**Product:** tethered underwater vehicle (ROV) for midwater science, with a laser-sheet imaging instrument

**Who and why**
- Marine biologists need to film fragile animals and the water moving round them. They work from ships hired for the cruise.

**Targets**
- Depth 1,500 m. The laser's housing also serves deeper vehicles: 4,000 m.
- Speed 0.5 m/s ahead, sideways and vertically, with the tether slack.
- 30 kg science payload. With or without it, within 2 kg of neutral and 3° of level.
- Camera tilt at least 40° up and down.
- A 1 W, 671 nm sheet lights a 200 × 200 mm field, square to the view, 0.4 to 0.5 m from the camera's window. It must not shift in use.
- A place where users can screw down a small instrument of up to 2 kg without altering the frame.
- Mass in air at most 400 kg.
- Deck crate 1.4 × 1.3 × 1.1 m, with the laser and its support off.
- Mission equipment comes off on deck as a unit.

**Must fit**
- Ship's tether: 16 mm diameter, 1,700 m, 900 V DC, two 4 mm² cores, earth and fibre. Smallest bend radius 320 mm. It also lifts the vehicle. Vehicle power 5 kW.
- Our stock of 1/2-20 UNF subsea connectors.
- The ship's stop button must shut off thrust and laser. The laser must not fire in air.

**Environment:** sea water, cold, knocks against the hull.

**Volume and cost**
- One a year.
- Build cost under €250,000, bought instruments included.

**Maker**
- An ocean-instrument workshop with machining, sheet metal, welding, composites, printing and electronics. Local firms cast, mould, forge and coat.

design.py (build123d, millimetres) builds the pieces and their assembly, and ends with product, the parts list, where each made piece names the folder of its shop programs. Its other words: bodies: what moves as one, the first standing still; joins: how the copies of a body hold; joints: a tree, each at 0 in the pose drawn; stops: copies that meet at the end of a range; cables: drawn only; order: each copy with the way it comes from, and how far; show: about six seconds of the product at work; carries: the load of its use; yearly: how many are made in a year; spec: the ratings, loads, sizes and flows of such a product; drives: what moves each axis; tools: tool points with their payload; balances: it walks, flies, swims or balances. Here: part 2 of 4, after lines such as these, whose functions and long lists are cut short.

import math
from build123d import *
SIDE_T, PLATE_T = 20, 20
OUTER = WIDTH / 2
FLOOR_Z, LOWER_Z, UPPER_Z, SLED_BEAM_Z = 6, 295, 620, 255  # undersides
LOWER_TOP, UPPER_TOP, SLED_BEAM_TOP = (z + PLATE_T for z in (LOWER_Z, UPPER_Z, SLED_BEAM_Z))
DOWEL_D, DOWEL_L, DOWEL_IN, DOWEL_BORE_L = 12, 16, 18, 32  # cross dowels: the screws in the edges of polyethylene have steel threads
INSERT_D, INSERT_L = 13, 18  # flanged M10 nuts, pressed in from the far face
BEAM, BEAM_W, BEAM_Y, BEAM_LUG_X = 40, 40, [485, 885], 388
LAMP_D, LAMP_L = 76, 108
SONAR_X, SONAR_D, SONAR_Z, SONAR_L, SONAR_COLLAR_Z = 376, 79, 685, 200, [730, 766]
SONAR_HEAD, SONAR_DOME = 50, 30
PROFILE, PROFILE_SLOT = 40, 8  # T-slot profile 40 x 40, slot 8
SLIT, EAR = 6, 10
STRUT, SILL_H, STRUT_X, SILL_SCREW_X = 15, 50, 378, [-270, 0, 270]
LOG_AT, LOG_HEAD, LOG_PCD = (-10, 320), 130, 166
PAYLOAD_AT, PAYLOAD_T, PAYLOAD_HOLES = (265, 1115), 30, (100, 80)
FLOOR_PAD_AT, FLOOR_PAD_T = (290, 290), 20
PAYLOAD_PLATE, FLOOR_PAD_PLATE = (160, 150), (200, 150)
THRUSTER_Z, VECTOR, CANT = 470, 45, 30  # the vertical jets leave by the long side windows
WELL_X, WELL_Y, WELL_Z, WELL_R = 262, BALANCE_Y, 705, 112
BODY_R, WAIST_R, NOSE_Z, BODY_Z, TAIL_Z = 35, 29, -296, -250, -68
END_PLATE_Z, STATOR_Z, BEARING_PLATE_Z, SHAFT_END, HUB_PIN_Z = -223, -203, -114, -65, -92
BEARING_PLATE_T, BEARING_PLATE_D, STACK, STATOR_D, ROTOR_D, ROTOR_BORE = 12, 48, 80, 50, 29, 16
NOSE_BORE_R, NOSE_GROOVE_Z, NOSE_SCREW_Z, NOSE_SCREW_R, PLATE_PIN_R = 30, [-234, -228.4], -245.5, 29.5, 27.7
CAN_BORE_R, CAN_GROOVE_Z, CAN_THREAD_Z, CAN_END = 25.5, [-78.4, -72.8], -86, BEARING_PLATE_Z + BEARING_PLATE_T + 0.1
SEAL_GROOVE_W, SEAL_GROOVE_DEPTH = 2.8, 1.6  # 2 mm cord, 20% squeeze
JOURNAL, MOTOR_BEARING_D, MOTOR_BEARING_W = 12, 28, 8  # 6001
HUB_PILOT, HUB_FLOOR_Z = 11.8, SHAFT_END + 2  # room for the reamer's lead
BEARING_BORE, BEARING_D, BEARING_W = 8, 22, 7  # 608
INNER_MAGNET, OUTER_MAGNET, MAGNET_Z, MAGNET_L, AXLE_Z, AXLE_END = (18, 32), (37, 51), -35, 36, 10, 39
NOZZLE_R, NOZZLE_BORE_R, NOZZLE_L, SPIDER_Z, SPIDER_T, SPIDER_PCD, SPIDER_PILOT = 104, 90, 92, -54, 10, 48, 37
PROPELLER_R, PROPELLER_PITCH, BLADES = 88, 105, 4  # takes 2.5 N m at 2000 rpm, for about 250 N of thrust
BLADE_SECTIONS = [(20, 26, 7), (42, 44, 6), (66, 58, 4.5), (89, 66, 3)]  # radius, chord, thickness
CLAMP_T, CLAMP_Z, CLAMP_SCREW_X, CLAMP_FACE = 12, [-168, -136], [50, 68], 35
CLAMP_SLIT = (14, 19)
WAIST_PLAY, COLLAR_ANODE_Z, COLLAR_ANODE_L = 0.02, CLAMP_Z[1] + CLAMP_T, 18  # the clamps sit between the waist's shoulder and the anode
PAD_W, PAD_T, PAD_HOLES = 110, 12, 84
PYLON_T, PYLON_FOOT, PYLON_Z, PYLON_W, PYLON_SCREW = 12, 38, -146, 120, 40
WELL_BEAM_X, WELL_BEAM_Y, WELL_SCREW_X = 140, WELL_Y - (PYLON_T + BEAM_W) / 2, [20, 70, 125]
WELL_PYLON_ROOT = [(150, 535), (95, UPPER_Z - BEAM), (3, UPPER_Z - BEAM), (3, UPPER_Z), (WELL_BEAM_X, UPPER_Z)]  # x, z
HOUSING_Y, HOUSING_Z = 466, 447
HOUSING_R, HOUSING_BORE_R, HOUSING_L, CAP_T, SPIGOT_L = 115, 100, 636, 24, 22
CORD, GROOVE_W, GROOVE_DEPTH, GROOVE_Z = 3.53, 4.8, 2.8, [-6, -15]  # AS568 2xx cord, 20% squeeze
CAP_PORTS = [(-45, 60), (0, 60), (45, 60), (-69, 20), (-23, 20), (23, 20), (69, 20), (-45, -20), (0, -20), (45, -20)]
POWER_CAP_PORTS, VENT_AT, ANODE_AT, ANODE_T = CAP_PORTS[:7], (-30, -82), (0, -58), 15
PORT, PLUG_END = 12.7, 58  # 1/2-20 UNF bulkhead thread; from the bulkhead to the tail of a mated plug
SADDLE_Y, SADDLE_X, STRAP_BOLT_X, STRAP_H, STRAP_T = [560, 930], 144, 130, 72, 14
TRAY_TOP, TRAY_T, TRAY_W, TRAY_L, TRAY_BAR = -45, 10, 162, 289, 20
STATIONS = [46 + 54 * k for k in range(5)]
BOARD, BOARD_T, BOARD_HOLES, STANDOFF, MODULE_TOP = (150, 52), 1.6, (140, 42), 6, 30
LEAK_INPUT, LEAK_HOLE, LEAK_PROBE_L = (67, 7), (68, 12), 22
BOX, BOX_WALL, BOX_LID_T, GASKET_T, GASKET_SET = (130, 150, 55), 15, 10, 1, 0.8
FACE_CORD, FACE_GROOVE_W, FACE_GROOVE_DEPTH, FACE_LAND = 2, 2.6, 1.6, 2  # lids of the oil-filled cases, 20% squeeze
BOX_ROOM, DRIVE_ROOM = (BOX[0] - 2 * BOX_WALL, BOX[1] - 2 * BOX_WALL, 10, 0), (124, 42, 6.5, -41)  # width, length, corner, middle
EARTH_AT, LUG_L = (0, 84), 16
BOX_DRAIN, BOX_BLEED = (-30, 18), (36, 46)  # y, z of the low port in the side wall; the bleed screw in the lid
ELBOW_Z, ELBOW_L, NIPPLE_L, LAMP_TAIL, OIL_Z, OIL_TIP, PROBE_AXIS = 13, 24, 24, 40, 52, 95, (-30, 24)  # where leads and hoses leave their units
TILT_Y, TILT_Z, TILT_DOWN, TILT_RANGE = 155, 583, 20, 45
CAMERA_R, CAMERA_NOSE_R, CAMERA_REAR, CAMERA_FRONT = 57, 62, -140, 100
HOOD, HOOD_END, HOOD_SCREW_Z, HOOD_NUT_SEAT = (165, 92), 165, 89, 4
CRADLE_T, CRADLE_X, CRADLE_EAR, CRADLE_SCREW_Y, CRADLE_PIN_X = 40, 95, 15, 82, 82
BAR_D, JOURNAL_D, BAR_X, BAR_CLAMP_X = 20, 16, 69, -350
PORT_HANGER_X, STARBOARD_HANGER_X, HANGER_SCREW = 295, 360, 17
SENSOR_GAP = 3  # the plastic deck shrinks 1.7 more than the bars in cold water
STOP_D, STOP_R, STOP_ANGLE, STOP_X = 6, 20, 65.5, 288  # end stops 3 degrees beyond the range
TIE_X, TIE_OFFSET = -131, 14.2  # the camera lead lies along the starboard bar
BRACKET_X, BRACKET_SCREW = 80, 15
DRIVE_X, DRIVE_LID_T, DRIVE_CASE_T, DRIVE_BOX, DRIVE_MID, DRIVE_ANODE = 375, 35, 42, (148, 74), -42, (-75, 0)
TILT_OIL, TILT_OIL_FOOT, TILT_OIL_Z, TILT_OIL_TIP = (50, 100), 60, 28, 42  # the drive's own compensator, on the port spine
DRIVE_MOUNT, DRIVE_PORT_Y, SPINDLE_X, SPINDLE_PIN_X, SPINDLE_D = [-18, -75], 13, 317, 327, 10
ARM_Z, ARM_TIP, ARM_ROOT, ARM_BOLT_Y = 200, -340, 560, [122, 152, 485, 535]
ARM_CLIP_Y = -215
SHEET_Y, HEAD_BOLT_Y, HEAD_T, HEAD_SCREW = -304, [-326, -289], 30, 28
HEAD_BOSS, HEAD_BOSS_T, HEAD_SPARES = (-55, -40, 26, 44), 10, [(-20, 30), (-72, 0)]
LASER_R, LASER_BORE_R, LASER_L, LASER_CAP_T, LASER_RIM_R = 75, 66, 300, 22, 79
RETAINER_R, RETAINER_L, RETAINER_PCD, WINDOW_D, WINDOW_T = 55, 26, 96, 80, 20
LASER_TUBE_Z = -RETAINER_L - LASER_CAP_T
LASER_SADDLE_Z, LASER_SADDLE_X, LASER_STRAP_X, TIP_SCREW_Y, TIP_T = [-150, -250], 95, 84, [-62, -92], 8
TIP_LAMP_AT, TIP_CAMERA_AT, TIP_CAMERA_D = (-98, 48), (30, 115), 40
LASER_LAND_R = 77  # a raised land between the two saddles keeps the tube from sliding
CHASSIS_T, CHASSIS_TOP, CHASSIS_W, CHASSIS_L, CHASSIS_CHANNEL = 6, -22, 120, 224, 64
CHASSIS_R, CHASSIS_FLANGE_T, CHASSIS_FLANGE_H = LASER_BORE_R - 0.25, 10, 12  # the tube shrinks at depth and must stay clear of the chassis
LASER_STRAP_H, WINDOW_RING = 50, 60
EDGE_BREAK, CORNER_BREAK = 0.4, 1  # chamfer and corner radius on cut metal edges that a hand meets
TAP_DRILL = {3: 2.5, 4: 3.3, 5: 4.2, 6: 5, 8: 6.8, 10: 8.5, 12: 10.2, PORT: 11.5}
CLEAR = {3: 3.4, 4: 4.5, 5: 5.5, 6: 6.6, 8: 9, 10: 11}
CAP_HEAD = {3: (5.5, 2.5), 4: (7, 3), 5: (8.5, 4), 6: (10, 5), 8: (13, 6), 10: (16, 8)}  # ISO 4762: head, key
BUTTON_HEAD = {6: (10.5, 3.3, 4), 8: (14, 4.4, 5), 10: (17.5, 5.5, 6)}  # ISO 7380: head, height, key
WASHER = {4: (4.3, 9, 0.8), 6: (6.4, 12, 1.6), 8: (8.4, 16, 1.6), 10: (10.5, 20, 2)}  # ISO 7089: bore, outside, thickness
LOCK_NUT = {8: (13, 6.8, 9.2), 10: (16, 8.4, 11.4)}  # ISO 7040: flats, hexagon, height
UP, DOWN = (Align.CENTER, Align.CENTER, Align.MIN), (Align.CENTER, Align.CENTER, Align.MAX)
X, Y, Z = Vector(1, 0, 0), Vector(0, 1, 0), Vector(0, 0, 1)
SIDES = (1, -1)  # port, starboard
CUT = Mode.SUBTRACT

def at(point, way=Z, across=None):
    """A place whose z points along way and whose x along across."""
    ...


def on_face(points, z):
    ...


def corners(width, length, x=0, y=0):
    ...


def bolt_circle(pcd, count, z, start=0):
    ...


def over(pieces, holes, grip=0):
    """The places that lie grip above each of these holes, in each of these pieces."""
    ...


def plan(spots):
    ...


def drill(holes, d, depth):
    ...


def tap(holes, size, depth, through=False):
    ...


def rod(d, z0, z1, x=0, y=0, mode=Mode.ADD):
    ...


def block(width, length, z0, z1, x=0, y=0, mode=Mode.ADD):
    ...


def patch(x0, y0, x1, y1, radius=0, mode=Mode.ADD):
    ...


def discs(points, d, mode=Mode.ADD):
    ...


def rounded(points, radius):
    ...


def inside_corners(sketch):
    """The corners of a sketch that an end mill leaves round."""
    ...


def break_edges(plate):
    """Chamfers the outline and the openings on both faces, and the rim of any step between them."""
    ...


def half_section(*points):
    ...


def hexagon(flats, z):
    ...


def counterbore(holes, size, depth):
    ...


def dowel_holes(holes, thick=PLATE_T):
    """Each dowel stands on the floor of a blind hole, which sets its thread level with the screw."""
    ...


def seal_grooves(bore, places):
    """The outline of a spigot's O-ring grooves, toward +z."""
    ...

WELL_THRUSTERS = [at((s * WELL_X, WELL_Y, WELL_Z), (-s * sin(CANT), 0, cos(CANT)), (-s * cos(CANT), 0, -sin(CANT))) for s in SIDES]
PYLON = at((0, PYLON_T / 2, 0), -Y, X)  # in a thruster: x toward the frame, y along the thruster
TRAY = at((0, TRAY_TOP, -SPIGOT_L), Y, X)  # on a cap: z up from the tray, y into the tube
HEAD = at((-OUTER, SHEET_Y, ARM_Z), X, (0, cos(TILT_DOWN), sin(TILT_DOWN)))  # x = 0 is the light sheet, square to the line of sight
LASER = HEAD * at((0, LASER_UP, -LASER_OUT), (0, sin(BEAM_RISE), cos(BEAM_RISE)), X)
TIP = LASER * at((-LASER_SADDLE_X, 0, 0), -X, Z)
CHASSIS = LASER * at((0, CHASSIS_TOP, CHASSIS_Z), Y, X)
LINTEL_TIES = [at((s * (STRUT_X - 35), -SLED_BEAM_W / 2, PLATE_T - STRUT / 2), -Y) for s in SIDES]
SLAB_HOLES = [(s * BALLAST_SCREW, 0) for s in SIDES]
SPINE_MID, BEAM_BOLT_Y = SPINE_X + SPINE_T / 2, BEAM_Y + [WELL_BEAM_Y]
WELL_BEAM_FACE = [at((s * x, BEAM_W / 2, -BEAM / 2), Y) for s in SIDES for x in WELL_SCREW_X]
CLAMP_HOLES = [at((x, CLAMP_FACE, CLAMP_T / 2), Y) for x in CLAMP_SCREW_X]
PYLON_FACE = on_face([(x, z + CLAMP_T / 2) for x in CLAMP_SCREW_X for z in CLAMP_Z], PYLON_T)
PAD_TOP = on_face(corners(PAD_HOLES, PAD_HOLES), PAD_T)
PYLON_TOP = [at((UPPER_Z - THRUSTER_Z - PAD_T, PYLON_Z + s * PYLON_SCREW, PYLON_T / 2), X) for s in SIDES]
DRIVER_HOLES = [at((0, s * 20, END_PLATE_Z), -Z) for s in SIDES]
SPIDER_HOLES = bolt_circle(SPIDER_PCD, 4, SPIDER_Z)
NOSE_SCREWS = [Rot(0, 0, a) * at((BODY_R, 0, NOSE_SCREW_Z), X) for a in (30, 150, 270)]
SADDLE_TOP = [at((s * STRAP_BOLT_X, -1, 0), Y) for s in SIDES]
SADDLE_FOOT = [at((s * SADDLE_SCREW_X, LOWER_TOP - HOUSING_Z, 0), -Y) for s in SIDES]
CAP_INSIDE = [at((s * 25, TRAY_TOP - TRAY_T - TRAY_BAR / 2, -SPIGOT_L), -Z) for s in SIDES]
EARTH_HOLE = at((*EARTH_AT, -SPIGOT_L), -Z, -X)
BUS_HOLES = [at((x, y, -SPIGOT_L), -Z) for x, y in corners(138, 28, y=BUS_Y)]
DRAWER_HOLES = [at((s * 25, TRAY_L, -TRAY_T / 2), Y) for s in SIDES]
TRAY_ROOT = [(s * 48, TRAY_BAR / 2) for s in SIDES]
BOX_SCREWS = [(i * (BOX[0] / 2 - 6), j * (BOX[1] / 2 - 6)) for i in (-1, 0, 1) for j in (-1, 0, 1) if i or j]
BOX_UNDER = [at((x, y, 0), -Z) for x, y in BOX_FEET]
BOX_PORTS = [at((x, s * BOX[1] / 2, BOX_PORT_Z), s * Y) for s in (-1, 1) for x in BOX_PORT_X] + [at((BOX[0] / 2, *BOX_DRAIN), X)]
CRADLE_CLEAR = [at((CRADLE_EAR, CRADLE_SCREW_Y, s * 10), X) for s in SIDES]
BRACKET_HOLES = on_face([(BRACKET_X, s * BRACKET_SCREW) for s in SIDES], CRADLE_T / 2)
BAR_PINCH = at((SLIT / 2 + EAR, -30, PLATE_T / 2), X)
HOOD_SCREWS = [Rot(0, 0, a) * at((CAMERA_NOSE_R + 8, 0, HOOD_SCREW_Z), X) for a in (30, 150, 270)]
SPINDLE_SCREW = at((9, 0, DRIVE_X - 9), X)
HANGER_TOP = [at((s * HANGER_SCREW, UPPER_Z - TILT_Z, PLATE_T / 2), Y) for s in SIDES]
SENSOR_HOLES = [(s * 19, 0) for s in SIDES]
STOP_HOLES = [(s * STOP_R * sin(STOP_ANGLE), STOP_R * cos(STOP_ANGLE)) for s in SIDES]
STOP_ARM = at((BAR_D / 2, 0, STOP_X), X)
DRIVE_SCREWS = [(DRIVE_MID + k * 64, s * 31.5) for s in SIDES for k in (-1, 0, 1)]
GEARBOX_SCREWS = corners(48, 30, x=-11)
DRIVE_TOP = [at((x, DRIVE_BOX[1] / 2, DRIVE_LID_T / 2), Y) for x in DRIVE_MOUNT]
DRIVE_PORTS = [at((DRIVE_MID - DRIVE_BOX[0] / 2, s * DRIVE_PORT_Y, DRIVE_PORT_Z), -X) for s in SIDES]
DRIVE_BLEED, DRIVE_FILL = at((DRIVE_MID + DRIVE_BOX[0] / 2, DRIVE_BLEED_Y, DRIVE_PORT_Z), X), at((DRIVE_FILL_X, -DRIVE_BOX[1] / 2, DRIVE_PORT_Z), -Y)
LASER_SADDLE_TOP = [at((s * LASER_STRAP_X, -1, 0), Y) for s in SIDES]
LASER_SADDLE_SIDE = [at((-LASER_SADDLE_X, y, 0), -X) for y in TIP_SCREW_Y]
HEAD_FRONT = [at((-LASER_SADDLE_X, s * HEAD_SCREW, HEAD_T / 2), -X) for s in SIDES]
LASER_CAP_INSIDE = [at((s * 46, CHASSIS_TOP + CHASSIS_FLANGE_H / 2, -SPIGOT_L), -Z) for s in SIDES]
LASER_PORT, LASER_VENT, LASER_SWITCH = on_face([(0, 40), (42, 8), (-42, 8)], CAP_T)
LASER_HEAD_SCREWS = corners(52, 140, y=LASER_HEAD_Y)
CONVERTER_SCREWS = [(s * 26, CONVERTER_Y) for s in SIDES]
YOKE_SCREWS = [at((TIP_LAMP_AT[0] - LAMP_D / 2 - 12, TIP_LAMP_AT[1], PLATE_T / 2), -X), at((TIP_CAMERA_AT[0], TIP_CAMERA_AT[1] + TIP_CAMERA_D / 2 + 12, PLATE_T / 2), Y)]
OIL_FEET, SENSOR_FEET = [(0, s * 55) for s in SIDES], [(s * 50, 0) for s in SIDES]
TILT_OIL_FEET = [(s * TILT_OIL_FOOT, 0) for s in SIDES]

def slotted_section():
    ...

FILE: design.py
def make_lintel():
    with BuildPart() as lintel:
        block(2 * STRUT_X + 20, STRUT, 0, STRUT)
        drill(on_face([(s * STRUT_X, 0) for s in SIDES], STRUT), CLEAR[6], STRUT)
        drill([at((tie.position.X, -STRUT / 2, STRUT / 2), -Y) for tie in LINTEL_TIES], CLEAR[6], STRUT)
    return lintel.part


def slab(width, length, thick, corner=20):
    with BuildPart() as plate:
        with BuildSketch():
            RectangleRounded(width, length, corner)
            discs(SLAB_HOLES, CLEAR[10], CUT)
        extrude(amount=thick)
    return plate.part


def make_payload_plate():
    with BuildPart() as plate:
        add(slab(*PAYLOAD_PLATE, PAYLOAD_T))
        tap(on_face(corners(*PAYLOAD_HOLES), PAYLOAD_T), 6, PAYLOAD_T, through=True)
    return plate.part


def make_floor_pad():
    return slab(*FLOOR_PAD_PLATE, FLOOR_PAD_T)


# ---- Thruster
def make_motor_housing():
    shoulder, stack_end, waist = END_PLATE_Z + BEARING_PLATE_T, STATOR_Z + STACK, WAIST_R - WAIST_PLAY
    outside = [(BODY_R - 0.5, BODY_Z), (BODY_R, BODY_Z + 0.5), (BODY_R, -200), (WAIST_R + 1, -182), (WAIST_R + 1, CLAMP_Z[0]), (waist, CLAMP_Z[0]), (waist, TAIL_Z - 1), (waist - 0.5, TAIL_Z)]
    tail_bore = [(CAN_BORE_R + 0.5, TAIL_Z), (CAN_BORE_R, TAIL_Z - 1.5), (CAN_BORE_R, CAN_THREAD_Z + 1), (25, CAN_THREAD_Z + 1), (25, -101), (25.3, -101), (25.3, -105),  # M50 x 1.5
                 (BEARING_PLATE_D / 2, -105), (BEARING_PLATE_D / 2, BEARING_PLATE_Z), (23, BEARING_PLATE_Z)]
    nose_bore = [(23, stack_end), (STATOR_D / 2, stack_end), (STATOR_D / 2, shoulder + 0.5), (STATOR_D / 2 + 0.5, shoulder), (NOSE_BORE_R, shoulder), (NOSE_BORE_R, -237.5),
                 (NOSE_BORE_R + 1.5, -240.5), (NOSE_BORE_R + 1.5, BODY_Z + 1), (NOSE_BORE_R + 2, BODY_Z)]
    with BuildPart() as housing:
        revolve(half_section(*outside, *tail_bore, *nose_bore), Axis.Z)
        tap(NOSE_SCREWS, 4, 5, through=True)
        drill([at((-PLATE_PIN_R, 0, shoulder), -Z)], 2.05, 4)
    return housing.part


def make_thruster_nose():  # it is pushed straight in, and three set screws keep it
    fit, pilot, end = NOSE_BORE_R - 0.05, NOSE_BORE_R + 1.45, END_PLATE_Z - 0.1
    groove = [(pilot, NOSE_SCREW_Z - 2.1), (NOSE_SCREW_R, NOSE_SCREW_Z - 2.1), (NOSE_SCREW_R, NOSE_SCREW_Z + 2.1), (pilot, NOSE_SCREW_Z + 2.1)]
    with BuildPart() as nose:
        with BuildSketch(Plane.XZ):
            with BuildLine():
                RadiusArc((13, NOSE_Z), (BODY_R, -258), -45)
                Polyline((BODY_R, -258), (BODY_R, BODY_Z), (pilot, BODY_Z), *groove, (pilot, -241), (fit, -241), *seal_grooves(NOSE_BORE_R, NOSE_GROOVE_Z),
                         (fit, end - 1.5), (fit - 0.6, end), (25.5, end), (25.5, -264), (13, -278), (0, -278), (0, NOSE_Z), (13, NOSE_Z))
            make_face()
        revolve(axis=Axis.Z)
        tap([at((0, 0, NOSE_Z), -Z)], PORT, 18, through=True)
    return nose.part


def make_motor_end_plate():
    z0, z1, r = END_PLATE_Z, END_PLATE_Z + BEARING_PLATE_T, NOSE_BORE_R - 0.03
    seat, floor = MOTOR_BEARING_D / 2, z1 - MOTOR_BEARING_W
    with BuildPart() as plate:
        revolve(half_section((0, z0), (r, z0), (r, z1 - 0.5), (r - 0.5, z1), (seat + 0.4, z1), (seat, z1 - 0.4), (seat, floor), (12, floor), (12, floor - 1), (0, floor - 1)), Axis.Z)
        drill([Rot(0, 0, a) * Pos(19, 0, z1) for a in (-25, 0, 25)], 4.5, BEARING_PLATE_T)  # lead holes
        drill([Pos(-PLATE_PIN_R, 0, z1)], 2.2, 5)
        tap(DRIVER_HOLES, 3, 7)
    return plate.part


def make_bearing_plate():
    z0, z1 = BEARING_PLATE_Z, BEARING_PLATE_Z + BEARING_PLATE_T
    seat, floor, r = MOTOR_BEARING_D / 2 + 0.012, z0 + MOTOR_BEARING_W, BEARING_PLATE_D / 2 - 0.03
    with BuildPart() as plate:
        revolve(half_section((seat + 0.4, z0), (r - 0.3, z0), (r, z0 + 0.3), (r, z1), (12, z1), (12, floor), (seat, floor), (seat, z0 + 0.4)), Axis.Z)
    return plate.part


def make_motor_shaft():
    front, collar, r, seat = END_PLATE_Z + BEARING_PLATE_T, STATOR_Z + STACK + 2, JOURNAL / 2 + 0.003, ROTOR_BORE / 2 - 0.02  # k5
    tip, step, stub = front - MOTOR_BEARING_W, BEARING_PLATE_Z + MOTOR_BEARING_W + 1, JOURNAL / 2 - 0.01  # the hub's seat is f6, and the bearing slides over it
    with BuildPart() as shaft:
        revolve(half_section((0, tip), (r - 0.4, tip), (r, tip + 0.7), (r, front), (7.5, front), (seat, front + 1), (seat, collar), (10, collar), (10, collar + 3), (8, collar + 5),
                             (8, BEARING_PLATE_Z), (r, BEARING_PLATE_Z), (r, step), (stub, step), (stub, SHAFT_END - 1), (stub - 0.4, SHAFT_END), (0, SHAFT_END)), Axis.Z)
        drill([at((JOURNAL, 0, HUB_PIN_Z), X)], 4, 2 * JOURNAL)
    return shaft.part


def make_coupling_hub():  # reamed H7, three diameters deep on the motor shaft, with a cross pin
    z0, end, bore, seat = CAN_END + 0.9, MAGNET_Z + MAGNET_L, JOURNAL / 2, INNER_MAGNET[0] / 2 - 0.02
    with BuildPart() as hub:
        revolve(half_section((bore + 0.4, z0), (11.5, z0), (12, z0 + 0.5), (12, MAGNET_Z), (seat, MAGNET_Z), (seat, end - 0.5), (seat - 0.5, end), (0, end),
                             (0, HUB_FLOOR_Z), (HUB_PILOT / 2, HUB_FLOOR_Z), (HUB_PILOT / 2, SHAFT_END), (bore, SHAFT_END), (bore, z0 + 0.4)), Axis.Z)
        drill([at((JOURNAL, 0, HUB_PIN_Z), X)], 4, 2 * JOURNAL)
    return hub.part


def make_barrier_can():  # it seats on the housing's rim
    axle, fit, root, rim = BEARING_BORE / 2, CAN_BORE_R - 0.05, CAN_BORE_R - SEAL_GROOVE_DEPTH, WAIST_R - WAIST_PLAY
    bore, wall, pilot = INNER_MAGNET[1] / 2 + 0.5, OUTER_MAGNET[0] / 2 - 0.5, SPIDER_PILOT / 2
    spigot = [(bore + 0.5, CAN_END), (24, CAN_END), (25, CAN_END + 1), (25, CAN_THREAD_Z), (root, CAN_THREAD_Z), (root, CAN_THREAD_Z + 3), (fit, CAN_THREAD_Z + 3),
              *seal_grooves(CAN_BORE_R, CAN_GROOVE_Z), (fit, TAIL_Z)]
    flange = [(rim, TAIL_Z), (rim, SPIDER_Z - 1), (rim - 0.5, SPIDER_Z), (pilot, SPIDER_Z), (pilot, SPIDER_Z + SPIDER_T), (wall, SPIDER_Z + SPIDER_T + 1)]
    stub = [(wall, AXLE_Z - 3), (wall - 1, AXLE_Z - 2), (5.5, AXLE_Z - 2), (5.5, AXLE_Z), (axle, AXLE_Z), (axle, AXLE_END - 0.4), (axle - 0.4, AXLE_END), (0, AXLE_END)]
    with BuildPart() as can:
        revolve(half_section(*spigot, *flange, *stub, (0, AXLE_Z - 7), (bore, AXLE_Z - 7), (bore, CAN_END + 0.5)), Axis.Z)
        tap(SPIDER_HOLES, 4, 8)
        tap([Pos(0, 0, AXLE_END)], 4, 9)
    return can.part


def make_nozzle():
    mouth, tail = -NOZZLE_L / 2, NOZZLE_L / 2
    with BuildPart() as nozzle:
        with BuildSketch(Plane.XZ):
            with BuildLine():
                ThreePointArc((NOZZLE_R - 7, mouth + 3), (NOZZLE_R - 3, mouth), (NOZZLE_R, mouth + 4))
                Polyline((NOZZLE_R, mouth + 4), (NOZZLE_R - 7, tail), (NOZZLE_BORE_R + 3, tail), (NOZZLE_BORE_R, 14), (NOZZLE_BORE_R, -12))
                RadiusArc((NOZZLE_BORE_R, -12), (NOZZLE_R - 7, mouth + 3), -73)
            make_face()
        revolve(axis=Axis.Z)
        with BuildSketch(*[Plane.XZ.rotated((0, 0, a)) for a in range(45, 360, 90)]):
            Polygon((27, SPIDER_Z), (70, SPIDER_Z), (98, mouth + 6), (95, mouth + 20), (66, SPIDER_Z + 16), (27, SPIDER_Z + SPIDER_T), align=None)
        extrude(amount=5, both=True)
        rod(2 * WAIST_R + 2, SPIDER_Z, SPIDER_Z + SPIDER_T)
        rod(SPIDER_PILOT + 0.4, SPIDER_Z, SPIDER_Z + SPIDER_T, mode=CUT)
        drill(over([Pos()], SPIDER_HOLES, SPIDER_T), CLEAR[4], SPIDER_T)
    return nozzle.part


def blade():
    with BuildPart() as one:
        for radius, chord, thick in BLADE_SECTIONS:
            with BuildSketch(Plane.YZ.offset(radius)):
                Ellipse(chord / 2, thick / 2, rotation=math.degrees(math.atan(PROPELLER_PITCH / (2 * math.pi * radius))))
        loft()
        Cylinder(PROPELLER_R, NOZZLE_L, rotation=(0, 0, 180), mode=Mode.INTERSECT)
    return one.part


def make_right_propeller():
    seat, pocket, mouth, ledge, tail = BEARING_D / 2 + 0.05, OUTER_MAGNET[1] / 2 + 0.05, MAGNET_Z - 2, OUTER_MAGNET[0] / 2 + 1, 44
    with BuildPart() as propeller:
        revolve(half_section((0, mouth), (WAIST_R - 1, mouth), (WAIST_R, mouth + 1), (WAIST_R, 22), (18, tail), (0, tail)), Axis.Z)
        with PolarLocations(0, BLADES, 45):
            add(blade())
        revolve(half_section((0, mouth), (pocket + 0.5, mouth), (pocket, mouth + 1), (pocket, MAGNET_Z + MAGNET_L), (ledge, MAGNET_Z + MAGNET_L), (ledge, AXLE_Z - 0.5), (seat, AXLE_Z - 0.5),
                             (seat, AXLE_Z + BEARING_W), (9, AXLE_Z + BEARING_W), (9, AXLE_END - BEARING_W), (seat, AXLE_END - BEARING_W), (seat, tail), (0, tail)), Axis.Z, mode=CUT)
    return propeller.part


def make_left_propeller():
    right = make_right_propeller()
    with BuildPart() as propeller:
        mirror(right, Plane.XZ)
    return propeller.part


def make_thruster_clamp():
    with BuildPart() as clamp:
        with BuildSketch() as outline:
            Circle(BODY_R)
            patch(0, PYLON_T / 2, CLAMP_SCREW_X[-1] + 10, CLAMP_FACE)
            fillet(inside_corners(outline), 2.5)
            Circle(WAIST_R, mode=CUT)
            patch(0, CLAMP_SLIT[0], 90, CLAMP_SLIT[1], mode=CUT)
        extrude(amount=CLAMP_T)
        drill(CLAMP_HOLES, CLEAR[6], CLAMP_FACE)
    return clamp.part


def make_level_pylon():
    with BuildPart() as pylon:
        with BuildSketch():
            patch(PYLON_FOOT, PYLON_Z - PYLON_W / 2, UPPER_Z - THRUSTER_Z - PAD_T, PYLON_Z + PYLON_W / 2, 6)
        extrude(amount=PYLON_T)
        tap(PYLON_FACE, 6, PYLON_T, through=True)
        tap(PYLON_TOP, 6, 19)
    return pylon.part


def make_pylon_pad():
    with BuildPart() as pad:
        with BuildSketch():
            RectangleRounded(PAD_W, PAD_W, 14)
        extrude(amount=PAD_T)
        tap(PAD_TOP, 8, PAD_T, through=True)
        counterbore(on_face([(s * PYLON_SCREW, 0) for s in SIDES], PAD_T), 6, PAD_T)
    return pad.part


def make_well_beam():
    with BuildPart() as beam:
        block(2 * WELL_BEAM_X, BEAM_W, -BEAM, 0)
        drill(on_face([(s * SPINE_MID, 0) for s in SIDES], 0), CLEAR[8], BEAM)
        tap(WELL_BEAM_FACE, 8, 21)
    return beam.part


def on_well_pylon(points):
    """Points (x, z) of the vehicle, in the port well pylon's coordinates."""
    return plan([(WELL_THRUSTERS[0] * PYLON).inverse() * Pos(x, WELL_Y, z) for x, z in points])


def make_well_pylon():
    ear, fore, aft = CLAMP_SCREW_X[-1] + 14, CLAMP_Z[0] - 10, CLAMP_Z[1] + 24
    with BuildPart() as pylon:
        extrude(rounded([(ear, aft), (PYLON_FOOT, aft), (PYLON_FOOT, fore), (ear, fore), *on_well_pylon(WELL_PYLON_ROOT)], 6), PYLON_T, Z)
        tap(PYLON_FACE, 6, PYLON_T, through=True)
        drill(on_face(on_well_pylon([(x, UPPER_Z - BEAM / 2) for x in WELL_SCREW_X]), PYLON_T), CLEAR[8], PYLON_T)
    return pylon.part


# ---- Dry housing and junction boxes
def pressure_tube(r, bore, length, screw):
    with BuildPart() as tube:
        revolve(half_section((bore + 0.8, 0), (bore, -2.2), (bore, 2.2 - length), (bore + 0.8, -length), (r - 0.5, -length), (r, 0.5 - length), (r, -0.5), (r - 0.5, 0)), Axis.Z)
        tap(over([Pos(), Pos(0, 0, -length) * Rot(0, 180, 0)], bolt_circle(r + bore, 6, 0)), screw, 3 * screw)
    return tube.part


def end_cap(r, bore, thick, screw, rim=None):
    """A flange with a spigot (f7 in H8), two O-ring grooves, and two threads for jacking screws."""
    fit, root, rim = bore - 0.04, bore - GROOVE_DEPTH, rim or r
    grooves = [p for z in reversed(GROOVE_Z) for p in ((fit, z - GROOVE_W / 2), (root, z - GROOVE_W / 2), (root, z + GROOVE_W / 2), (fit, z + GROOVE_W / 2))]
    with BuildPart() as cap:
        revolve(half_section((0, -SPIGOT_L), (fit - 0.6, -SPIGOT_L), (fit, 1.5 - SPIGOT_L), *grooves, (fit, 0), (rim, 0), (rim, thick - 0.5), (rim - 0.5, thick), (0, thick)), Axis.Z)
        drill(bolt_circle(r + bore, 6, thick), CLEAR[screw], thick)
        tap(bolt_circle(r + bore, 2, thick, 30), screw, thick, through=True)
    return cap.part


def make_housing_tube():
    return pressure_tube(HOUSING_R, HOUSING_BORE_R, HOUSING_L, 5)


def housing_cap(ports):
    with BuildPart() as cap:
        add(end_cap(HOUSING_R, HOUSING_BORE_R, CAP_T, 5))
        drill(on_face(ports, CAP_T), TAP_DRILL[PORT], CAP_T + SPIGOT_L)
        tap(on_face(ports, CAP_T), PORT, 15, through=True)
        tap(CAP_INSIDE, 5, 12)
        tap(on_face([ANODE_AT], CAP_T), 6, 12)
    return cap.part


def make_connector_cap():
    return housing_cap(CAP_PORTS)


def make_power_cap():  # its inner face is left bare, and converter and tray bar are bedded on it in thermal paste
    with BuildPart() as cap:
        add(housing_cap(POWER_CAP_PORTS + [VENT_AT]))
        tap(BUS_HOLES, 4, 10)
        tap([EARTH_HOLE], 4, 9)
    return cap.part


def make_tray():
    with BuildPart() as tray:
        with BuildSketch():
            patch(-TRAY_W / 2, 1, TRAY_W / 2, TRAY_L, 5)
        extrude(amount=-TRAY_T)
        drill(on_face(TRAY_ROOT, 0), CLEAR[5], TRAY_T)
        drill(on_face([LEAK_HOLE], 0), 11, TRAY_T)
        tap(on_face([p for y in STATIONS for p in corners(*BOARD_HOLES, y=y)], 0), 3, TRAY_T, through=True)
        tap(DRAWER_HOLES, 3, 9)
    return tray.part


def make_tray_bar():
    with BuildPart() as bar:
        block(120, TRAY_BAR, -TRAY_T - TRAY_BAR, -TRAY_T, y=TRAY_BAR / 2)
        drill(over([TRAY.inverse()], CAP_INSIDE, TRAY_BAR), CLEAR[5], TRAY_BAR)
        tap(on_face(TRAY_ROOT, -TRAY_T), 5, TRAY_BAR, through=True)
    return bar.part


def bare_board():
    with BuildPart() as board:
        block(*BOARD, 0, BOARD_T)
        drill(on_face(corners(*BOARD_HOLES), BOARD_T), 3.2, BOARD_T)
    return board.part


def make_fuse_board():
    return bare_board()


def make_switch_board():
    return bare_board()


def make_housing_saddle():
    with BuildPart() as saddle:
        with BuildSketch():
            patch(-SADDLE_X, LOWER_TOP - HOUSING_Z, SADDLE_X, -1)
            Circle(HOUSING_R, mode=CUT)
        extrude(amount=PLATE_T / 2, both=True)
        dowel_holes(SADDLE_TOP + SADDLE_FOOT)
    return saddle.part


def make_housing_strap():
    with BuildPart() as strap:
        with BuildSketch() as outline:
            Circle(HOUSING_R + STRAP_T)
            patch(-SADDLE_X, 0, SADDLE_X, STRAP_H)
            patch(-SADDLE_X, -SADDLE_X, SADDLE_X, 1, mode=CUT)
            fillet(inside_corners(outline), 8)
            Circle(HOUSING_R, mode=CUT)
        extrude(amount=PLATE_T / 2, both=True)
        drill(over([Pos()], SADDLE_TOP, STRAP_H + 1), CLEAR[8], STRAP_H)
    return strap.part


def room(size, grow=0, z=0):
    width, length, corner, middle = size
    with BuildSketch(Plane.XY.offset(z)) as outline:
        with Locations((middle, 0)):
            RectangleRounded(width + 2 * grow, length + 2 * grow, corner + grow)
    return outline.sketch


def face_groove(size, z):
    """An O-ring's groove round a room, inside the lid's screws."""
    with BuildPart() as groove:
        extrude(room(size, FACE_LAND + FACE_GROOVE_W, z), -FACE_GROOVE_DEPTH)
        extrude(room(size, FACE_LAND, z), -FACE_GROOVE_DEPTH, mode=CUT)
    return groove.part


def make_face_o_ring(size):
    path = room(size, FACE_LAND + FACE_GROOVE_W / 2, FACE_CORD / 2 - FACE_GROOVE_DEPTH).wire()
    with BuildPart() as ring:
        with BuildSketch(Plane(path @ 0, z_dir=path % 0)):
            Circle(FACE_CORD / 2)
        sweep(path=path)
    return ring.part


def make_junction_box():
    width, length, high = BOX
    with BuildPart() as box:
        with BuildSketch():
            RectangleRounded(width, length, 8)
        extrude(amount=high)
        extrude(room(BOX_ROOM, z=high), 10 - high, mode=CUT)
        add(face_groove(BOX_ROOM, high), mode=CUT)
        tap(on_face(BOX_SCREWS, high), 4, 12)
        tap(BOX_PORTS, PORT, BOX_WALL, through=True)
        tap(BOX_UNDER, 6, 17)
    return box.part


def make_box_lid():
    with BuildPart() as lid:
        with BuildSketch():
            RectangleRounded(BOX[0], BOX[1], 8)
            discs(BOX_SCREWS, CLEAR[4], CUT)
        extrude(amount=BOX_LID_T)
        tap(on_face([BOX_BLEED], BOX_LID_T), 6, BOX_LID_T, through=True)
    return lid.part


# ---- Camera tilt
def make_cradle_half():
    with BuildPart() as half:
        with BuildSketch() as outline:
            Circle(CAMERA_R + 10)
            patch(0, -CRADLE_SCREW_Y - 9, CRADLE_EAR, CRADLE_SCREW_Y + 9)
            patch(0, -CRADLE_T / 2, CRADLE_X, CRADLE_T / 2)
            patch(-100, -100, 1, 100, mode=CUT)
            fillet(inside_corners(outline), 9)
            Circle(CAMERA_R, mode=CUT)
        extrude(amount=CRADLE_T / 2, both=True)
        drill([at((CRADLE_X, 0, 0), X)], BAR_D, CRADLE_X - BAR_X)
        drill([at((CRADLE_PIN_X, CRADLE_T / 2, 0), Y)], 6, CRADLE_T)  # for the spring pin
        drill(CRADLE_CLEAR, CLEAR[6], CRADLE_EAR)
        tap([Rot(180, 0, 0) * hole for hole in CRADLE_CLEAR], 6, CRADLE_EAR, through=True)
        tap(BRACKET_HOLES, 4, 12)
    return half.part


def tilt_bar(hanger_x, play, end_x, socket_d, socket_depth):
    r, journal, shoulder, end = BAR_D / 2 - 0.02, JOURNAL_D / 2 - 0.03, hanger_x - 1 - play, end_x
    with BuildPart() as bar:
        revolve(half_section((0, BAR_X), (r - 1, BAR_X), (r, BAR_X + 1), (r, CRADLE_X), (BAR_D / 2, CRADLE_X + 1), (BAR_D / 2, shoulder),
                             (journal, shoulder), (journal, end - 0.5), (journal - 0.5, end), (0, end)), Axis.Z)
        drill([Pos(0, 0, end)], socket_d, socket_depth)
        drill([at((BAR_D / 2, 0, CRADLE_PIN_X), X)], 6, BAR_D)
    return bar.part


def make_port_bar():
    with BuildPart() as bar:
        add(tilt_bar(PORT_HANGER_X, 0.5, SPINDLE_X + 20, SPINDLE_D, 21))
        drill([at((JOURNAL_D / 2, 0, SPINDLE_PIN_X), X)], 4, JOURNAL_D)
        drill([STOP_ARM], STOP_D, BAR_D)
    return bar.part

def make_starboard_bar():
    return tilt_bar(STARBOARD_HANGER_X, SENSOR_GAP - 0.5, STARBOARD_HANGER_X + PLATE_T - SENSOR_GAP, 6.1, 3)


def make_hanger():
    with BuildPart() as hanger:
        with BuildSketch():
            Circle(27)
            patch(-27, 0, 27, UPPER_Z - TILT_Z)
        extrude(amount=PLATE_T)
        drill([Pos(0, 0, PLATE_T)], 18, PLATE_T)  # H7 for the bush
        tap(HANGER_TOP, 6, 19)
        tap(on_face(SENSOR_HOLES, PLATE_T), 4, 12)
        drill(on_face(STOP_HOLES, PLATE_T), STOP_D, PLATE_T)
    return hanger.part


def make_bar_clamp():
    with BuildPart() as clamp:
        with BuildSketch() as outline:
            Circle(19)
            patch(-SLIT / 2 - EAR, -55, SLIT / 2 + EAR, 0)
            fillet(inside_corners(outline), 3)
            Circle(BAR_D / 2, mode=CUT)
            patch(-SLIT / 2, -60, SLIT / 2, 0, mode=CUT)
        extrude(amount=PLATE_T)
        drill([BAR_PINCH], CLEAR[5], EAR)
        tap([BAR_PINCH], 5, 2 * EAR + SLIT, through=True)
    return clamp.part


def make_accessory_bracket():
    with BuildPart() as bracket:
        block(PLATE_T, 120, CRADLE_T / 2, CRADLE_T / 2 + PLATE_T, x=BRACKET_X, y=-37)
        drill(over([Pos()], BRACKET_HOLES, PLATE_T), CLEAR[4], PLATE_T)
        drill([at((BRACKET_X + PLATE_T / 2, y, CRADLE_T / 2 + PLATE_T / 2), X) for y in (-85, -60)], CLEAR[6], PLATE_T)
        drill(on_face([(BRACKET_X, y) for y in (-72, -45)], CRADLE_T / 2 + PLATE_T), CLEAR[6], PLATE_T)
    return bracket.part


def make_hood():
    with BuildPart() as hood:
        for z, width, high in ((CAMERA_FRONT, 144, HOOD[1]), (HOOD_END, *HOOD)):
            with BuildSketch(Plane.XY.offset(z)):
                RectangleRounded(width, high, 6)
        loft()
        rod(2 * CAMERA_NOSE_R + 16, CAMERA_FRONT - 22, CAMERA_FRONT + 4)
        for z, width, high in ((CAMERA_FRONT + 4, 139, HOOD[1] - 6), (HOOD_END, HOOD[0] - 6, HOOD[1] - 6)):
            with BuildSketch(Plane.XY.offset(z)):
                RectangleRounded(width, high, 3)
        loft(mode=CUT)
        rod(2 * CAMERA_NOSE_R + 0.6, CAMERA_FRONT - 22, CAMERA_FRONT, mode=CUT)
        rod(83, CAMERA_FRONT, CAMERA_FRONT + 4, mode=CUT)
        drill(HOOD_SCREWS, CLEAR[4], 10)
        with BuildSketch(*[Plane(hole).offset(-HOOD_NUT_SEAT) for hole in HOOD_SCREWS]):
            RegularPolygon(3.75, 6, major_radius=False)  # pockets for ISO 4032 M4 nuts
        extrude(amount=-5, mode=CUT)
    return hood.part


def drive_outline():
    with BuildSketch() as outline:
        with Locations((DRIVE_MID, 0)):
            RectangleRounded(*DRIVE_BOX, 6)
    return outline.sketch


def make_tilt_lid():
    with BuildPart() as lid:
        extrude(drive_outline(), DRIVE_LID_T)
        drill([Pos(0, 0, DRIVE_LID_T)], 20, DRIVE_LID_T)
        drill([Pos(0, 0, DRIVE_LID_T)], 22, 14)  # two shaft seals 10 x 22 x 7
        drill(on_face(DRIVE_SCREWS + GEARBOX_SCREWS, DRIVE_LID_T), CLEAR[4], DRIVE_LID_T)
        tap(DRIVE_TOP, 6, 19)
        tap(on_face([DRIVE_ANODE], DRIVE_LID_T), 6, 12)
    return lid.part


def make_tilt_case():
    with BuildPart() as case:
        extrude(drive_outline(), -DRIVE_CASE_T)
        extrude(room(DRIVE_ROOM), 7 - DRIVE_CASE_T, mode=CUT)
        add(face_groove(DRIVE_ROOM, 0), mode=CUT)
        tap(on_face(DRIVE_SCREWS, 0), 4, 12)
        tap(DRIVE_PORTS + [DRIVE_FILL], PORT, 16, through=True)
        tap([DRIVE_BLEED], 6, 18, through=True)
    return case.part


def make_tilt_spindle():  # only its stem passes the two lip seals: its socket and the gearbox's shaft lie in the case's oil
    r, end = SPINDLE_D / 2 - 0.01, DRIVE_X - 1.5
    with BuildPart() as spindle:
        revolve(half_section((0, SPINDLE_X), (r - 0.6, SPINDLE_X), (r, SPINDLE_X + 1.5), (r, end - 18), (9, end - 18), (9, end - 0.5), (8.5, end), (4.4, end), (4.02, end - 0.4),
                             (4.02, end - 14.5), (0, end - 14.5)), Axis.Z)
        drill([at((SPINDLE_D / 2, 0, SPINDLE_PIN_X), X)], 4, SPINDLE_D)
        tap([SPINDLE_SCREW], 4, 7, through=True)
    return spindle.part


# ---- Laser arm
def make_arm():
    with BuildPart() as arm:
        extrude(slotted_section(), ARM_ROOT - ARM_TIP)
        drill([at((PROFILE / 2, 0, y - ARM_TIP), X) for y in ARM_BOLT_Y + HEAD_BOLT_Y], 8.4, PROFILE)
        tap([at((0, PROFILE / 2, ARM_CLIP_Y - ARM_TIP), Y)], 6, PROFILE, through=True)
    return arm.part


def make_head_block():
    top = HEAD_T + HEAD_BOSS_T
    with BuildPart() as head:
        with BuildSketch():
            patch(-LASER_SADDLE_X, -50, 32, 50, 10)
        extrude(amount=HEAD_T)
        with BuildSketch(Plane.XY.offset(HEAD_T)):
            patch(*HEAD_BOSS, 8)
        extrude(amount=HEAD_BOSS_T)
        break_edges(head)
        tap([HEAD.inverse() * at((top - OUTER, y, ARM_Z), X) for y in HEAD_BOLT_Y], 8, top, through=True)
        drill(on_face(HEAD_SPARES, top), CLEAR[8], top)
        tap(HEAD_FRONT, 8, 30)
    return head.part


def make_tip_plate():
    root = plan(over([TIP.inverse() * HEAD], HEAD_FRONT))
    outline = [(LASER_SADDLE_Z[1] - 15, -48), (LASER_SADDLE_Z[1] - 15, -106), (root[1][0] + 6, root[1][1] - 20), (root[0][0] + 28, root[0][1] + 10), (LASER_SADDLE_Z[0] + 15, -48)]
    with BuildPart() as plate:
        extrude(rounded(outline, 10), TIP_T, Z)
        break_edges(plate)
        drill(on_face(root + [(z, y) for z in LASER_SADDLE_Z for y in TIP_SCREW_Y], TIP_T), CLEAR[8], TIP_T)
    return plate.part


def make_laser_saddle():
    with BuildPart() as saddle:
        with BuildSketch():
            Polygon((-LASER_SADDLE_X, -1), (-LASER_SADDLE_X, -104), (20, -104), (LASER_SADDLE_X, -45), (LASER_SADDLE_X, -1), align=None)
            Circle(LASER_R, mode=CUT)
        extrude(amount=PLATE_T / 2, both=True)
        dowel_holes(LASER_SADDLE_TOP + LASER_SADDLE_SIDE)
    return saddle.part


def make_laser_strap():
    with BuildPart() as strap:
        with BuildSketch() as outline:
            Circle(LASER_R + 9)
            patch(-LASER_SADDLE_X, 0, LASER_SADDLE_X, LASER_STRAP_H)
            patch(-100, -100, 100, 1, mode=CUT)
            fillet(inside_corners(outline), 7)
            Circle(LASER_R, mode=CUT)
        extrude(amount=PLATE_T / 2, both=True)
        drill(over([Pos()], LASER_SADDLE_TOP, LASER_STRAP_H + 1), CLEAR[8], LASER_STRAP_H)
    return strap.part


def make_laser_tube():
    fore, aft = (z - LASER_TUBE_Z - s * (PLATE_T / 2 + 0.5) for s, z in zip(SIDES, LASER_SADDLE_Z))
    with BuildPart() as tube:
        add(pressure_tube(LASER_R, LASER_BORE_R, LASER_L, 4))
        revolve(half_section((LASER_R, aft), (LASER_LAND_R, aft), (LASER_LAND_R, fore), (LASER_R, fore)), Axis.Z)
    return tube.part


def make_window_cap():
    with BuildPart() as cap:
        add(end_cap(LASER_R, LASER_BORE_R, LASER_CAP_T, 4))
        rod(50, -SPIGOT_L, LASER_CAP_T, mode=CUT)
        with BuildSketch(Plane.XY.offset(LASER_CAP_T)):
            Circle(WINDOW_RING / 2 + GROOVE_W)
            Circle(WINDOW_RING / 2, mode=CUT)
        extrude(amount=-GROOVE_DEPTH, mode=CUT)
        tap(bolt_circle(RETAINER_PCD, 6, LASER_CAP_T, 30), 4, 11)
        tap(LASER_CAP_INSIDE, 4, 12)
    return cap.part


def make_laser_rear_cap():
    with BuildPart() as cap:
        add(end_cap(LASER_R, LASER_BORE_R, CAP_T, 4, LASER_RIM_R))
        chamfer(cap.edges().filter_by(GeomType.CIRCLE).group_by(SortBy.RADIUS)[-1].sort_by(Axis.Z)[0], EDGE_BREAK)  # the rim stands proud of the tube
        drill([LASER_PORT, LASER_VENT, LASER_SWITCH], TAP_DRILL[PORT], CAP_T + SPIGOT_L)
        tap([LASER_PORT, LASER_VENT, LASER_SWITCH], PORT, 15, through=True)
    return cap.part


def make_retainer():
    lip = WINDOW_T + GASKET_SET - RETAINER_L
    with BuildPart() as retainer:
        revolve(half_section((WINDOW_D / 2 + 0.2, -RETAINER_L), (RETAINER_R, -RETAINER_L), (RETAINER_R, -2), (RETAINER_R - 2, 0), (37, 0), (34, -3), (34, lip), (WINDOW_D / 2 + 0.2, lip)), Axis.Z)
        drill(bolt_circle(RETAINER_PCD, 6, 0, 30), CLEAR[4], RETAINER_L)
    return retainer.part


def make_window_pad():
    with BuildPart() as pad:
        rod(WINDOW_D, 0, GASKET_T)
        rod(68, 0, GASKET_T, mode=CUT)
    return pad.part


def make_laser_yoke():
    with BuildPart() as yoke:
        with BuildSketch() as outline:
            Circle(LASER_R + 4)
            discs([TIP_LAMP_AT], LAMP_D + 24)
            patch(TIP_CAMERA_AT[0] - 32, 0, TIP_CAMERA_AT[0] + 32, TIP_CAMERA_AT[1] + TIP_CAMERA_D / 2 + 12, 6)
            fillet(inside_corners(outline), 10)
            Circle(RETAINER_R + 0.3, mode=CUT)
            discs([TIP_LAMP_AT], LAMP_D + 0.4, CUT)
            discs([TIP_CAMERA_AT], TIP_CAMERA_D + 0.4, CUT)
        extrude(amount=PLATE_T)
        drill(bolt_circle(LASER_R + LASER_BORE_R, 6, PLATE_T), CLEAR[4], PLATE_T)
        tap(YOKE_SCREWS, 6, 14, through=True)
    return yoke.part


def make_laser_chassis():  # thermal grease fills the gap between its two cheeks and the tube's wall, and takes the laser's heat to the sea
    with BuildPart() as chassis:
        with BuildSketch(Plane.XZ):
            discs([(0, -CHASSIS_TOP)], 2 * CHASSIS_R)
            patch(-CHASSIS_W / 2, -CHASSIS_R, CHASSIS_W / 2, 0, mode=Mode.INTERSECT)
            patch(-CHASSIS_CHANNEL / 2, -CHASSIS_R, CHASSIS_CHANNEL / 2, -CHASSIS_T, mode=CUT)  # for the controller
        extrude(amount=-CHASSIS_L)
        block(CHASSIS_W, CHASSIS_FLANGE_T, 0, CHASSIS_FLANGE_H, y=CHASSIS_FLANGE_T / 2)
        drill(on_face(LASER_HEAD_SCREWS + CONVERTER_SCREWS, 0), CLEAR[4], CHASSIS_T)
        drill(over([CHASSIS.inverse() * LASER * Pos(0, 0, LASER_TUBE_Z)], LASER_CAP_INSIDE, CHASSIS_FLANGE_T), CLEAR[4], CHASSIS_FLANGE_T)
    return chassis.part


# ---- Standard parts
def make_cap_screw(d, length):
    head, key = CAP_HEAD[d]
    with BuildPart() as screw:
        revolve(half_section((0, -length), (d / 2 - 0.4, -length), (d / 2, 0.4 - length), (d / 2, 0), (head / 2, 0), (head / 2, 0.9 * d), (0.45 * head, d), (0, d)), Axis.Z)
        extrude(hexagon(key, d), -0.55 * d, mode=CUT)
    return screw.part


def make_button_screw(d, length):
    head, high, key = BUTTON_HEAD[d]
    with BuildPart() as screw:
        with BuildSketch(Plane.XZ):
            with BuildLine():
                Polyline((0.22 * head, high), (0, high), (0, -length), (d / 2 - 0.6, -length), (d / 2, 0.6 - length), (d / 2, 0), (head / 2, 0), (head / 2, 0.15 * high))
                RadiusArc((head / 2, 0.15 * high), (0.22 * head, high), -0.55 * head)
            make_face()
        revolve(axis=Axis.Z)
        extrude(hexagon(key, high), -0.6 * high, mode=CUT)
    return screw.part


def with_washer(screw, d):
    """A screw with its captive washer; the washer's underside bears on the work."""
    _, outside, thick = WASHER[d]
    with BuildPart() as both:
        with Locations((0, 0, thick)):
            add(screw)
        rod(outside, 0, thick)
    return both.part


def make_set_screw(d, length):
    with BuildPart() as screw:
        revolve(half_section((0, -length), (0.38 * d, -length), (d / 2, 0.12 * d - length), (d / 2, 0), (0, 0)), Axis.Z)
        extrude(hexagon(d / 2, 0), -d / 2, mode=CUT)
    return screw.part


def make_lock_nut(d):
    flats, body, high = LOCK_NUT[d]
    with BuildPart() as nut:
        extrude(hexagon(flats, 0), body)
        rod(0.9 * flats, body, high)
        rod(d, 0, high, mode=CUT)
    return nut.part


def make_nut():  # ISO 4032 M4
    with BuildPart() as nut:
        extrude(hexagon(7, 0), 3.2)
        rod(4, 0, 3.2, mode=CUT)
    return nut.part


def make_ring(bore, d, high):
    """Washers, bearing rings and magnet rings."""
    with BuildPart() as ring:
        rod(d, 0, high)
        rod(bore, 0, high, mode=CUT)
    return ring.part


def make_pin(d, length):
    with BuildPart() as pin:
        rod(d, 0, length)
        chamfer(pin.edges(), 0.3)
    return pin.part


def make_o_ring(bore, cord):
    with BuildPart() as ring:
        Torus((bore + cord) / 2, cord / 2)
    return ring.part


def make_cross_dowel():
    with BuildPart() as dowel:
        rod(DOWEL_D, -DOWEL_L, 0)
        chamfer(dowel.edges().filter_by(GeomType.CIRCLE), 0.6)
        drill([at((DOWEL_D / 2, 0, -DOWEL_L / 2), X)], 8, DOWEL_D)
        block(DOWEL_D, 1.5, -1.5, 0, mode=CUT)  # the slot lies along the thread
    return dowel.part


def make_flanged_nut():
    r = INSERT_D / 2
    with BuildPart() as nut:
        revolve(half_section((5, -INSERT_L), (r - 0.5, -INSERT_L), (r, 1 - INSERT_L), (r, 0), (13, 0), (13, 2), (5, 2)), Axis.Z)
    return nut.part


def make_stud(d, length):
    with BuildPart() as stud:
        rod(d, -length, 0)
    return stud.part


def make_eye_bolt():  # DIN 580 M12
    with BuildPart() as eye:
        revolve(half_section((0, -20.5), (6, -20.5), (6, 0), (15, 0), (15, 4), (11, 10), (0, 10)), Axis.Z)
        with Locations(at((0, 0, 27.5), X)):
            Torus(21, 6)
    return eye.part


def make_cable_clip(d, loop):
    with BuildPart() as clip:
        block(14, 26, 0, 1.5, y=5)
        with Locations(at((0, *loop), X)):
            Cylinder(d / 2 + 1.5, 14)
            Cylinder(d / 2, 14, mode=CUT)
        rod(CLEAR[6], 0, 1.5, mode=CUT)
    return clip.part


def make_standoff():
    with BuildPart() as standoff:
        extrude(hexagon(5.5, 0), STANDOFF)
        rod(3, -6, 0)
        rod(3, 0.8, STANDOFF, mode=CUT)
    return standoff.part


def make_bush():
    with BuildPart() as bush:
        revolve(half_section((8, -16), (8.5, -16), (9, -15.2), (9, 0), (12, 0), (12, 1), (8, 1)), Axis.Z)
    return bush.part


def make_earth_lug():
    with BuildPart() as lug:
        rod(8, 0, 0.8)
        block(8, 4, 0, 0.8, x=6)
        with Locations(at((LUG_L, 0, 2.4), -X)):
            Cylinder(2.3, 8, align=UP)
        rod(4.3, 0, 0.8, mode=CUT)
    return lug.part


def make_cable_tie():
    with BuildPart() as tie:
        with BuildSketch():
            for grow, mode in ((1.2, Mode.ADD), (0, CUT)):
                Circle(BAR_D / 2 + grow, mode=mode)
                SlotCenterPoint((TIE_OFFSET / 2, 0), (TIE_OFFSET, 0), 8.4 + 2 * grow, mode=mode)
        extrude(amount=2.4, both=True)
    return tie.part


def make_grommet():
    with BuildPart() as grommet:
        revolve(half_section((3, 1.5), (7, 1.5), (7, 0), (5.5, 0), (5.5, -TRAY_T), (6, -TRAY_T), (5, -TRAY_T - 2), (3, -TRAY_T - 2)), Axis.Z)
    return grommet.part


def make_shaft_seal():  # the two stand back to back; the outer one is pressed in under oil, so that no air is shut in between their lips
    with BuildPart() as seal:
        revolve(half_section((6.5, 0), (10.6, 0), (11, 0.7), (11, 6.3), (10.6, 7), (9.4, 7), (9.4, 2), (7.1, 2), (7.4, 6.6), (6.6, 6.6), (5, 5.2), (5, 4.8), (6.4, 2)), Axis.Z)
    return seal.part


# ---- Bought units
def make_bulkhead_socket():
    with BuildPart() as socket:
        rod(PORT, -12, 0)
        extrude(hexagon(19, 0), 8)
        rod(16, 8, 22)
    return socket.part


def make_cable_plug():
    with BuildPart() as plug:
        revolve(half_section((8, 10), (11, 10), (11, 34), (9, 36), (9, 46), (6, PLUG_END), (0, PLUG_END), (0, 22), (8, 22)), Axis.Z)
    return plug.part


def make_penetrator():
    with BuildPart() as elbow:
        rod(PORT, -12, 0)
        extrude(hexagon(19, 0), 6)
        rod(17, 6, 23)
        fillet(elbow.edges().sort_by(Axis.Z)[-1], 3)
        with Locations(at((0, 0, ELBOW_Z), -X)):
            Cylinder(6, ELBOW_L, align=UP)
    return elbow.part


def make_hose_nipple():
    with BuildPart() as nipple:
        rod(PORT, -12, 0)
        extrude(hexagon(17, 0), 6)
        rod(8, 6, NIPPLE_L)
        rod(5, -12, NIPPLE_L, mode=CUT)
    return nipple.part


def make_port_plug():
    with BuildPart() as plug:
        rod(PORT, -12, 0)
        extrude(hexagon(19, 0), 7)
    return plug.part


def make_fill_valve():
    with BuildPart() as valve:
        add(make_port_plug())
        revolve(half_section((0, 7), (6, 7), (6, 14), (5, 15), (5, 17), (6, 18), (6, 21), (4.5, 22), (4.5, 30), (2.5, 30), (2.5, 29), (0, 29)), Axis.Z)
    return valve.part


def make_bleed_screw():
    with BuildPart() as screw:
        add(make_cap_screw(6, 8))
        rod(13, 0, 2)  # the collar holds its face seal
    return screw.part


def make_relief_valve():
    with BuildPart() as valve:
        add(make_port_plug())
        rod(16, 7, 18)
        rod(3, 14, 18, mode=CUT)
    return valve.part


def make_depth_switch():
    with BuildPart() as switch:
        add(make_port_plug())
        rod(18, 7, 30)
        rod(8, 28, 30, mode=CUT)
    return switch.part


def make_collar_anode():
    with BuildPart() as anode:
        add(make_ring(2 * WAIST_R, 2 * BODY_R, COLLAR_ANODE_L))
        chamfer(anode.edges().filter_by(GeomType.CIRCLE), 1)
        drill([at((BODY_R, 0, COLLAR_ANODE_L / 2), X)], 5, 8)
    return anode.part


def make_stator():
    with BuildPart() as stator:
        rod(STATOR_D - 0.04, 0, STACK)
        rod(ROTOR_D + 1.2, 0, STACK, mode=CUT)
        for z0, z1 in ((0, -5), (STACK, STACK + 5)):  # end windings
            revolve(half_section((16, z0), (22.5, z0), (21.5, z1), (17, z1)), Axis.Z)
    return stator.part


def make_motor_driver():
    with BuildPart() as driver:
        rod(49, -3, 0)
        block(14, 50, -3, 0, x=20, mode=CUT)
        block(28, 30, -22, -3, x=-3)
        drill(on_face(plan(DRIVER_HOLES), 0), CLEAR[3], 3)
    return driver.part


def make_worm_gearbox():
    with BuildPart() as gearbox:
        block(58, 40, -33, 0, x=-11)
        fillet(gearbox.edges().filter_by(Axis.Z), 3)
        rod(13, 0, 1)
        rod(8.1, -33, 1, mode=CUT)
        drill(on_face(GEARBOX_SCREWS, 0), 4, 6)
    return gearbox.part


def make_worm_motor():
    with BuildPart() as motor:
        with Locations(at((-40, 0, -16.5), -X)):
            Cylinder(31.5 / 2, 52, align=UP)
            Cylinder(6.3, 54.4, align=UP)
    return motor.part


def make_worm_shaft():
    with BuildPart() as shaft:
        rod(8, -33, 15)
        block(2, 8, 3, 15, x=4, mode=CUT)  # the flat
    return shaft.part


def make_angle_sensor():
    with BuildPart() as sensor:
        with BuildSketch():
            SlotOverall(50, 20)
        extrude(amount=3)
        rod(26, 0, 14)
        drill(on_face(SENSOR_HOLES, 3), CLEAR[4], 3)
    return sensor.part


def make_camera_body():
    r, nose = CAMERA_R, CAMERA_NOSE_R
    with BuildPart() as camera:
        revolve(half_section((0, CAMERA_REAR - 40), (7, CAMERA_REAR - 40), (11, CAMERA_REAR - 25), (11, CAMERA_REAR), (r - 6, CAMERA_REAR), (r, CAMERA_REAR + 6), (r, -75), (r + 3, -73),
                             (r + 3, -57), (r, -55), (r, 70), (nose, 70), (nose, CAMERA_FRONT - 1), (nose - 1, CAMERA_FRONT), (36, CAMERA_FRONT), (30, CAMERA_FRONT - 10),
                             (18, CAMERA_FRONT - 10), (18, CAMERA_FRONT - 2), (0, CAMERA_FRONT - 2)), Axis.Z)
    return camera.part


def make_camera_dome():
    with BuildPart() as dome:
        with Locations((0, 0, -14)):
            Sphere(43)
            Sphere(39, mode=CUT)
        split(bisect_by=Plane.XY)
    return dome.part


def make_lamp_body():
    r = LAMP_D / 2
    with BuildPart() as lamp:
        revolve(half_section((0, -LAMP_TAIL), (6, -LAMP_TAIL), (10, -25), (10, 0), (r - 2, 0), (r, 2), (r, 32), (r - 2, 33), (r - 2, 36), (r, 37), (r, 48), (33, 53), (33, 74), (29, 78),
                             (29, 90), (31, 91), (31, LAMP_L - 2), (29, LAMP_L), (21, LAMP_L), (21, LAMP_L - 6), (0, LAMP_L - 6)), Axis.Z)
    return lamp.part


def make_tip_camera():
    r = TIP_CAMERA_D / 2
    with BuildPart() as camera:
        revolve(half_section((0, -85), (5, -85), (8, -70), (8, -50), (r - 2, -50), (r, -48), (r, 38), (r - 2, 40), (12, 40), (12, 36), (0, 36)), Axis.Z)
    return camera.part


def make_sonar_body():
    with BuildPart() as sonar:
        revolve(half_section((0, -35), (6, -35), (10, -20), (10, 0), (SONAR_D / 2 - 2, 0), (SONAR_D / 2, 2), (SONAR_D / 2, SONAR_L - SONAR_HEAD), (0, SONAR_L - SONAR_HEAD)), Axis.Z)
    return sonar.part


def make_strobe():
    with BuildPart() as strobe:
        rod(8, -14, 0)
        rod(38, 0, 6)
        rod(26, 6, 20)
        fillet(strobe.edges().sort_by(Axis.Z)[-1], 4)
    return strobe.part


def make_velocity_log():
    with BuildPart() as log:
        revolve(half_section((0, -22), (45, -22), (LOG_HEAD / 2, -12), (LOG_HEAD / 2, 0), (95, 0), (95, 42), (92, 45), (50, 45), (37, 55), (37, 100), (0, 100)), Axis.Z)
        drill(bolt_circle(LOG_PCD, 4, 45, 45), CLEAR[6], 45)
    return log.part


def make_compensator():
    with BuildPart() as unit:
        with Locations(at((0, 0, OIL_Z), X)):
            Cylinder(45, 150)
        fillet(unit.edges().filter_by(GeomType.CIRCLE), 12)
        with Locations(at((0, 0, OIL_Z), X)):
            Cylinder(4, OIL_TIP, align=UP)
        block(60, 130, 0, 10)
        drill(on_face(OIL_FEET, 10), CLEAR[6], 10)
    return unit.part


def make_tilt_compensator():
    d, length = TILT_OIL
    with BuildPart() as unit:
        with Locations(at((0, 0, TILT_OIL_Z), X)):
            Cylinder(d / 2, length)
        fillet(unit.edges().filter_by(GeomType.CIRCLE), 6)
        with Locations(at((0, 0, TILT_OIL_Z), Y)):
            Cylinder(4, TILT_OIL_TIP, align=UP)
        block(2 * TILT_OIL_FOOT + 20, 24, 0, 10)
        drill(on_face(TILT_OIL_FEET, 10), CLEAR[6], 10)
    return unit.part
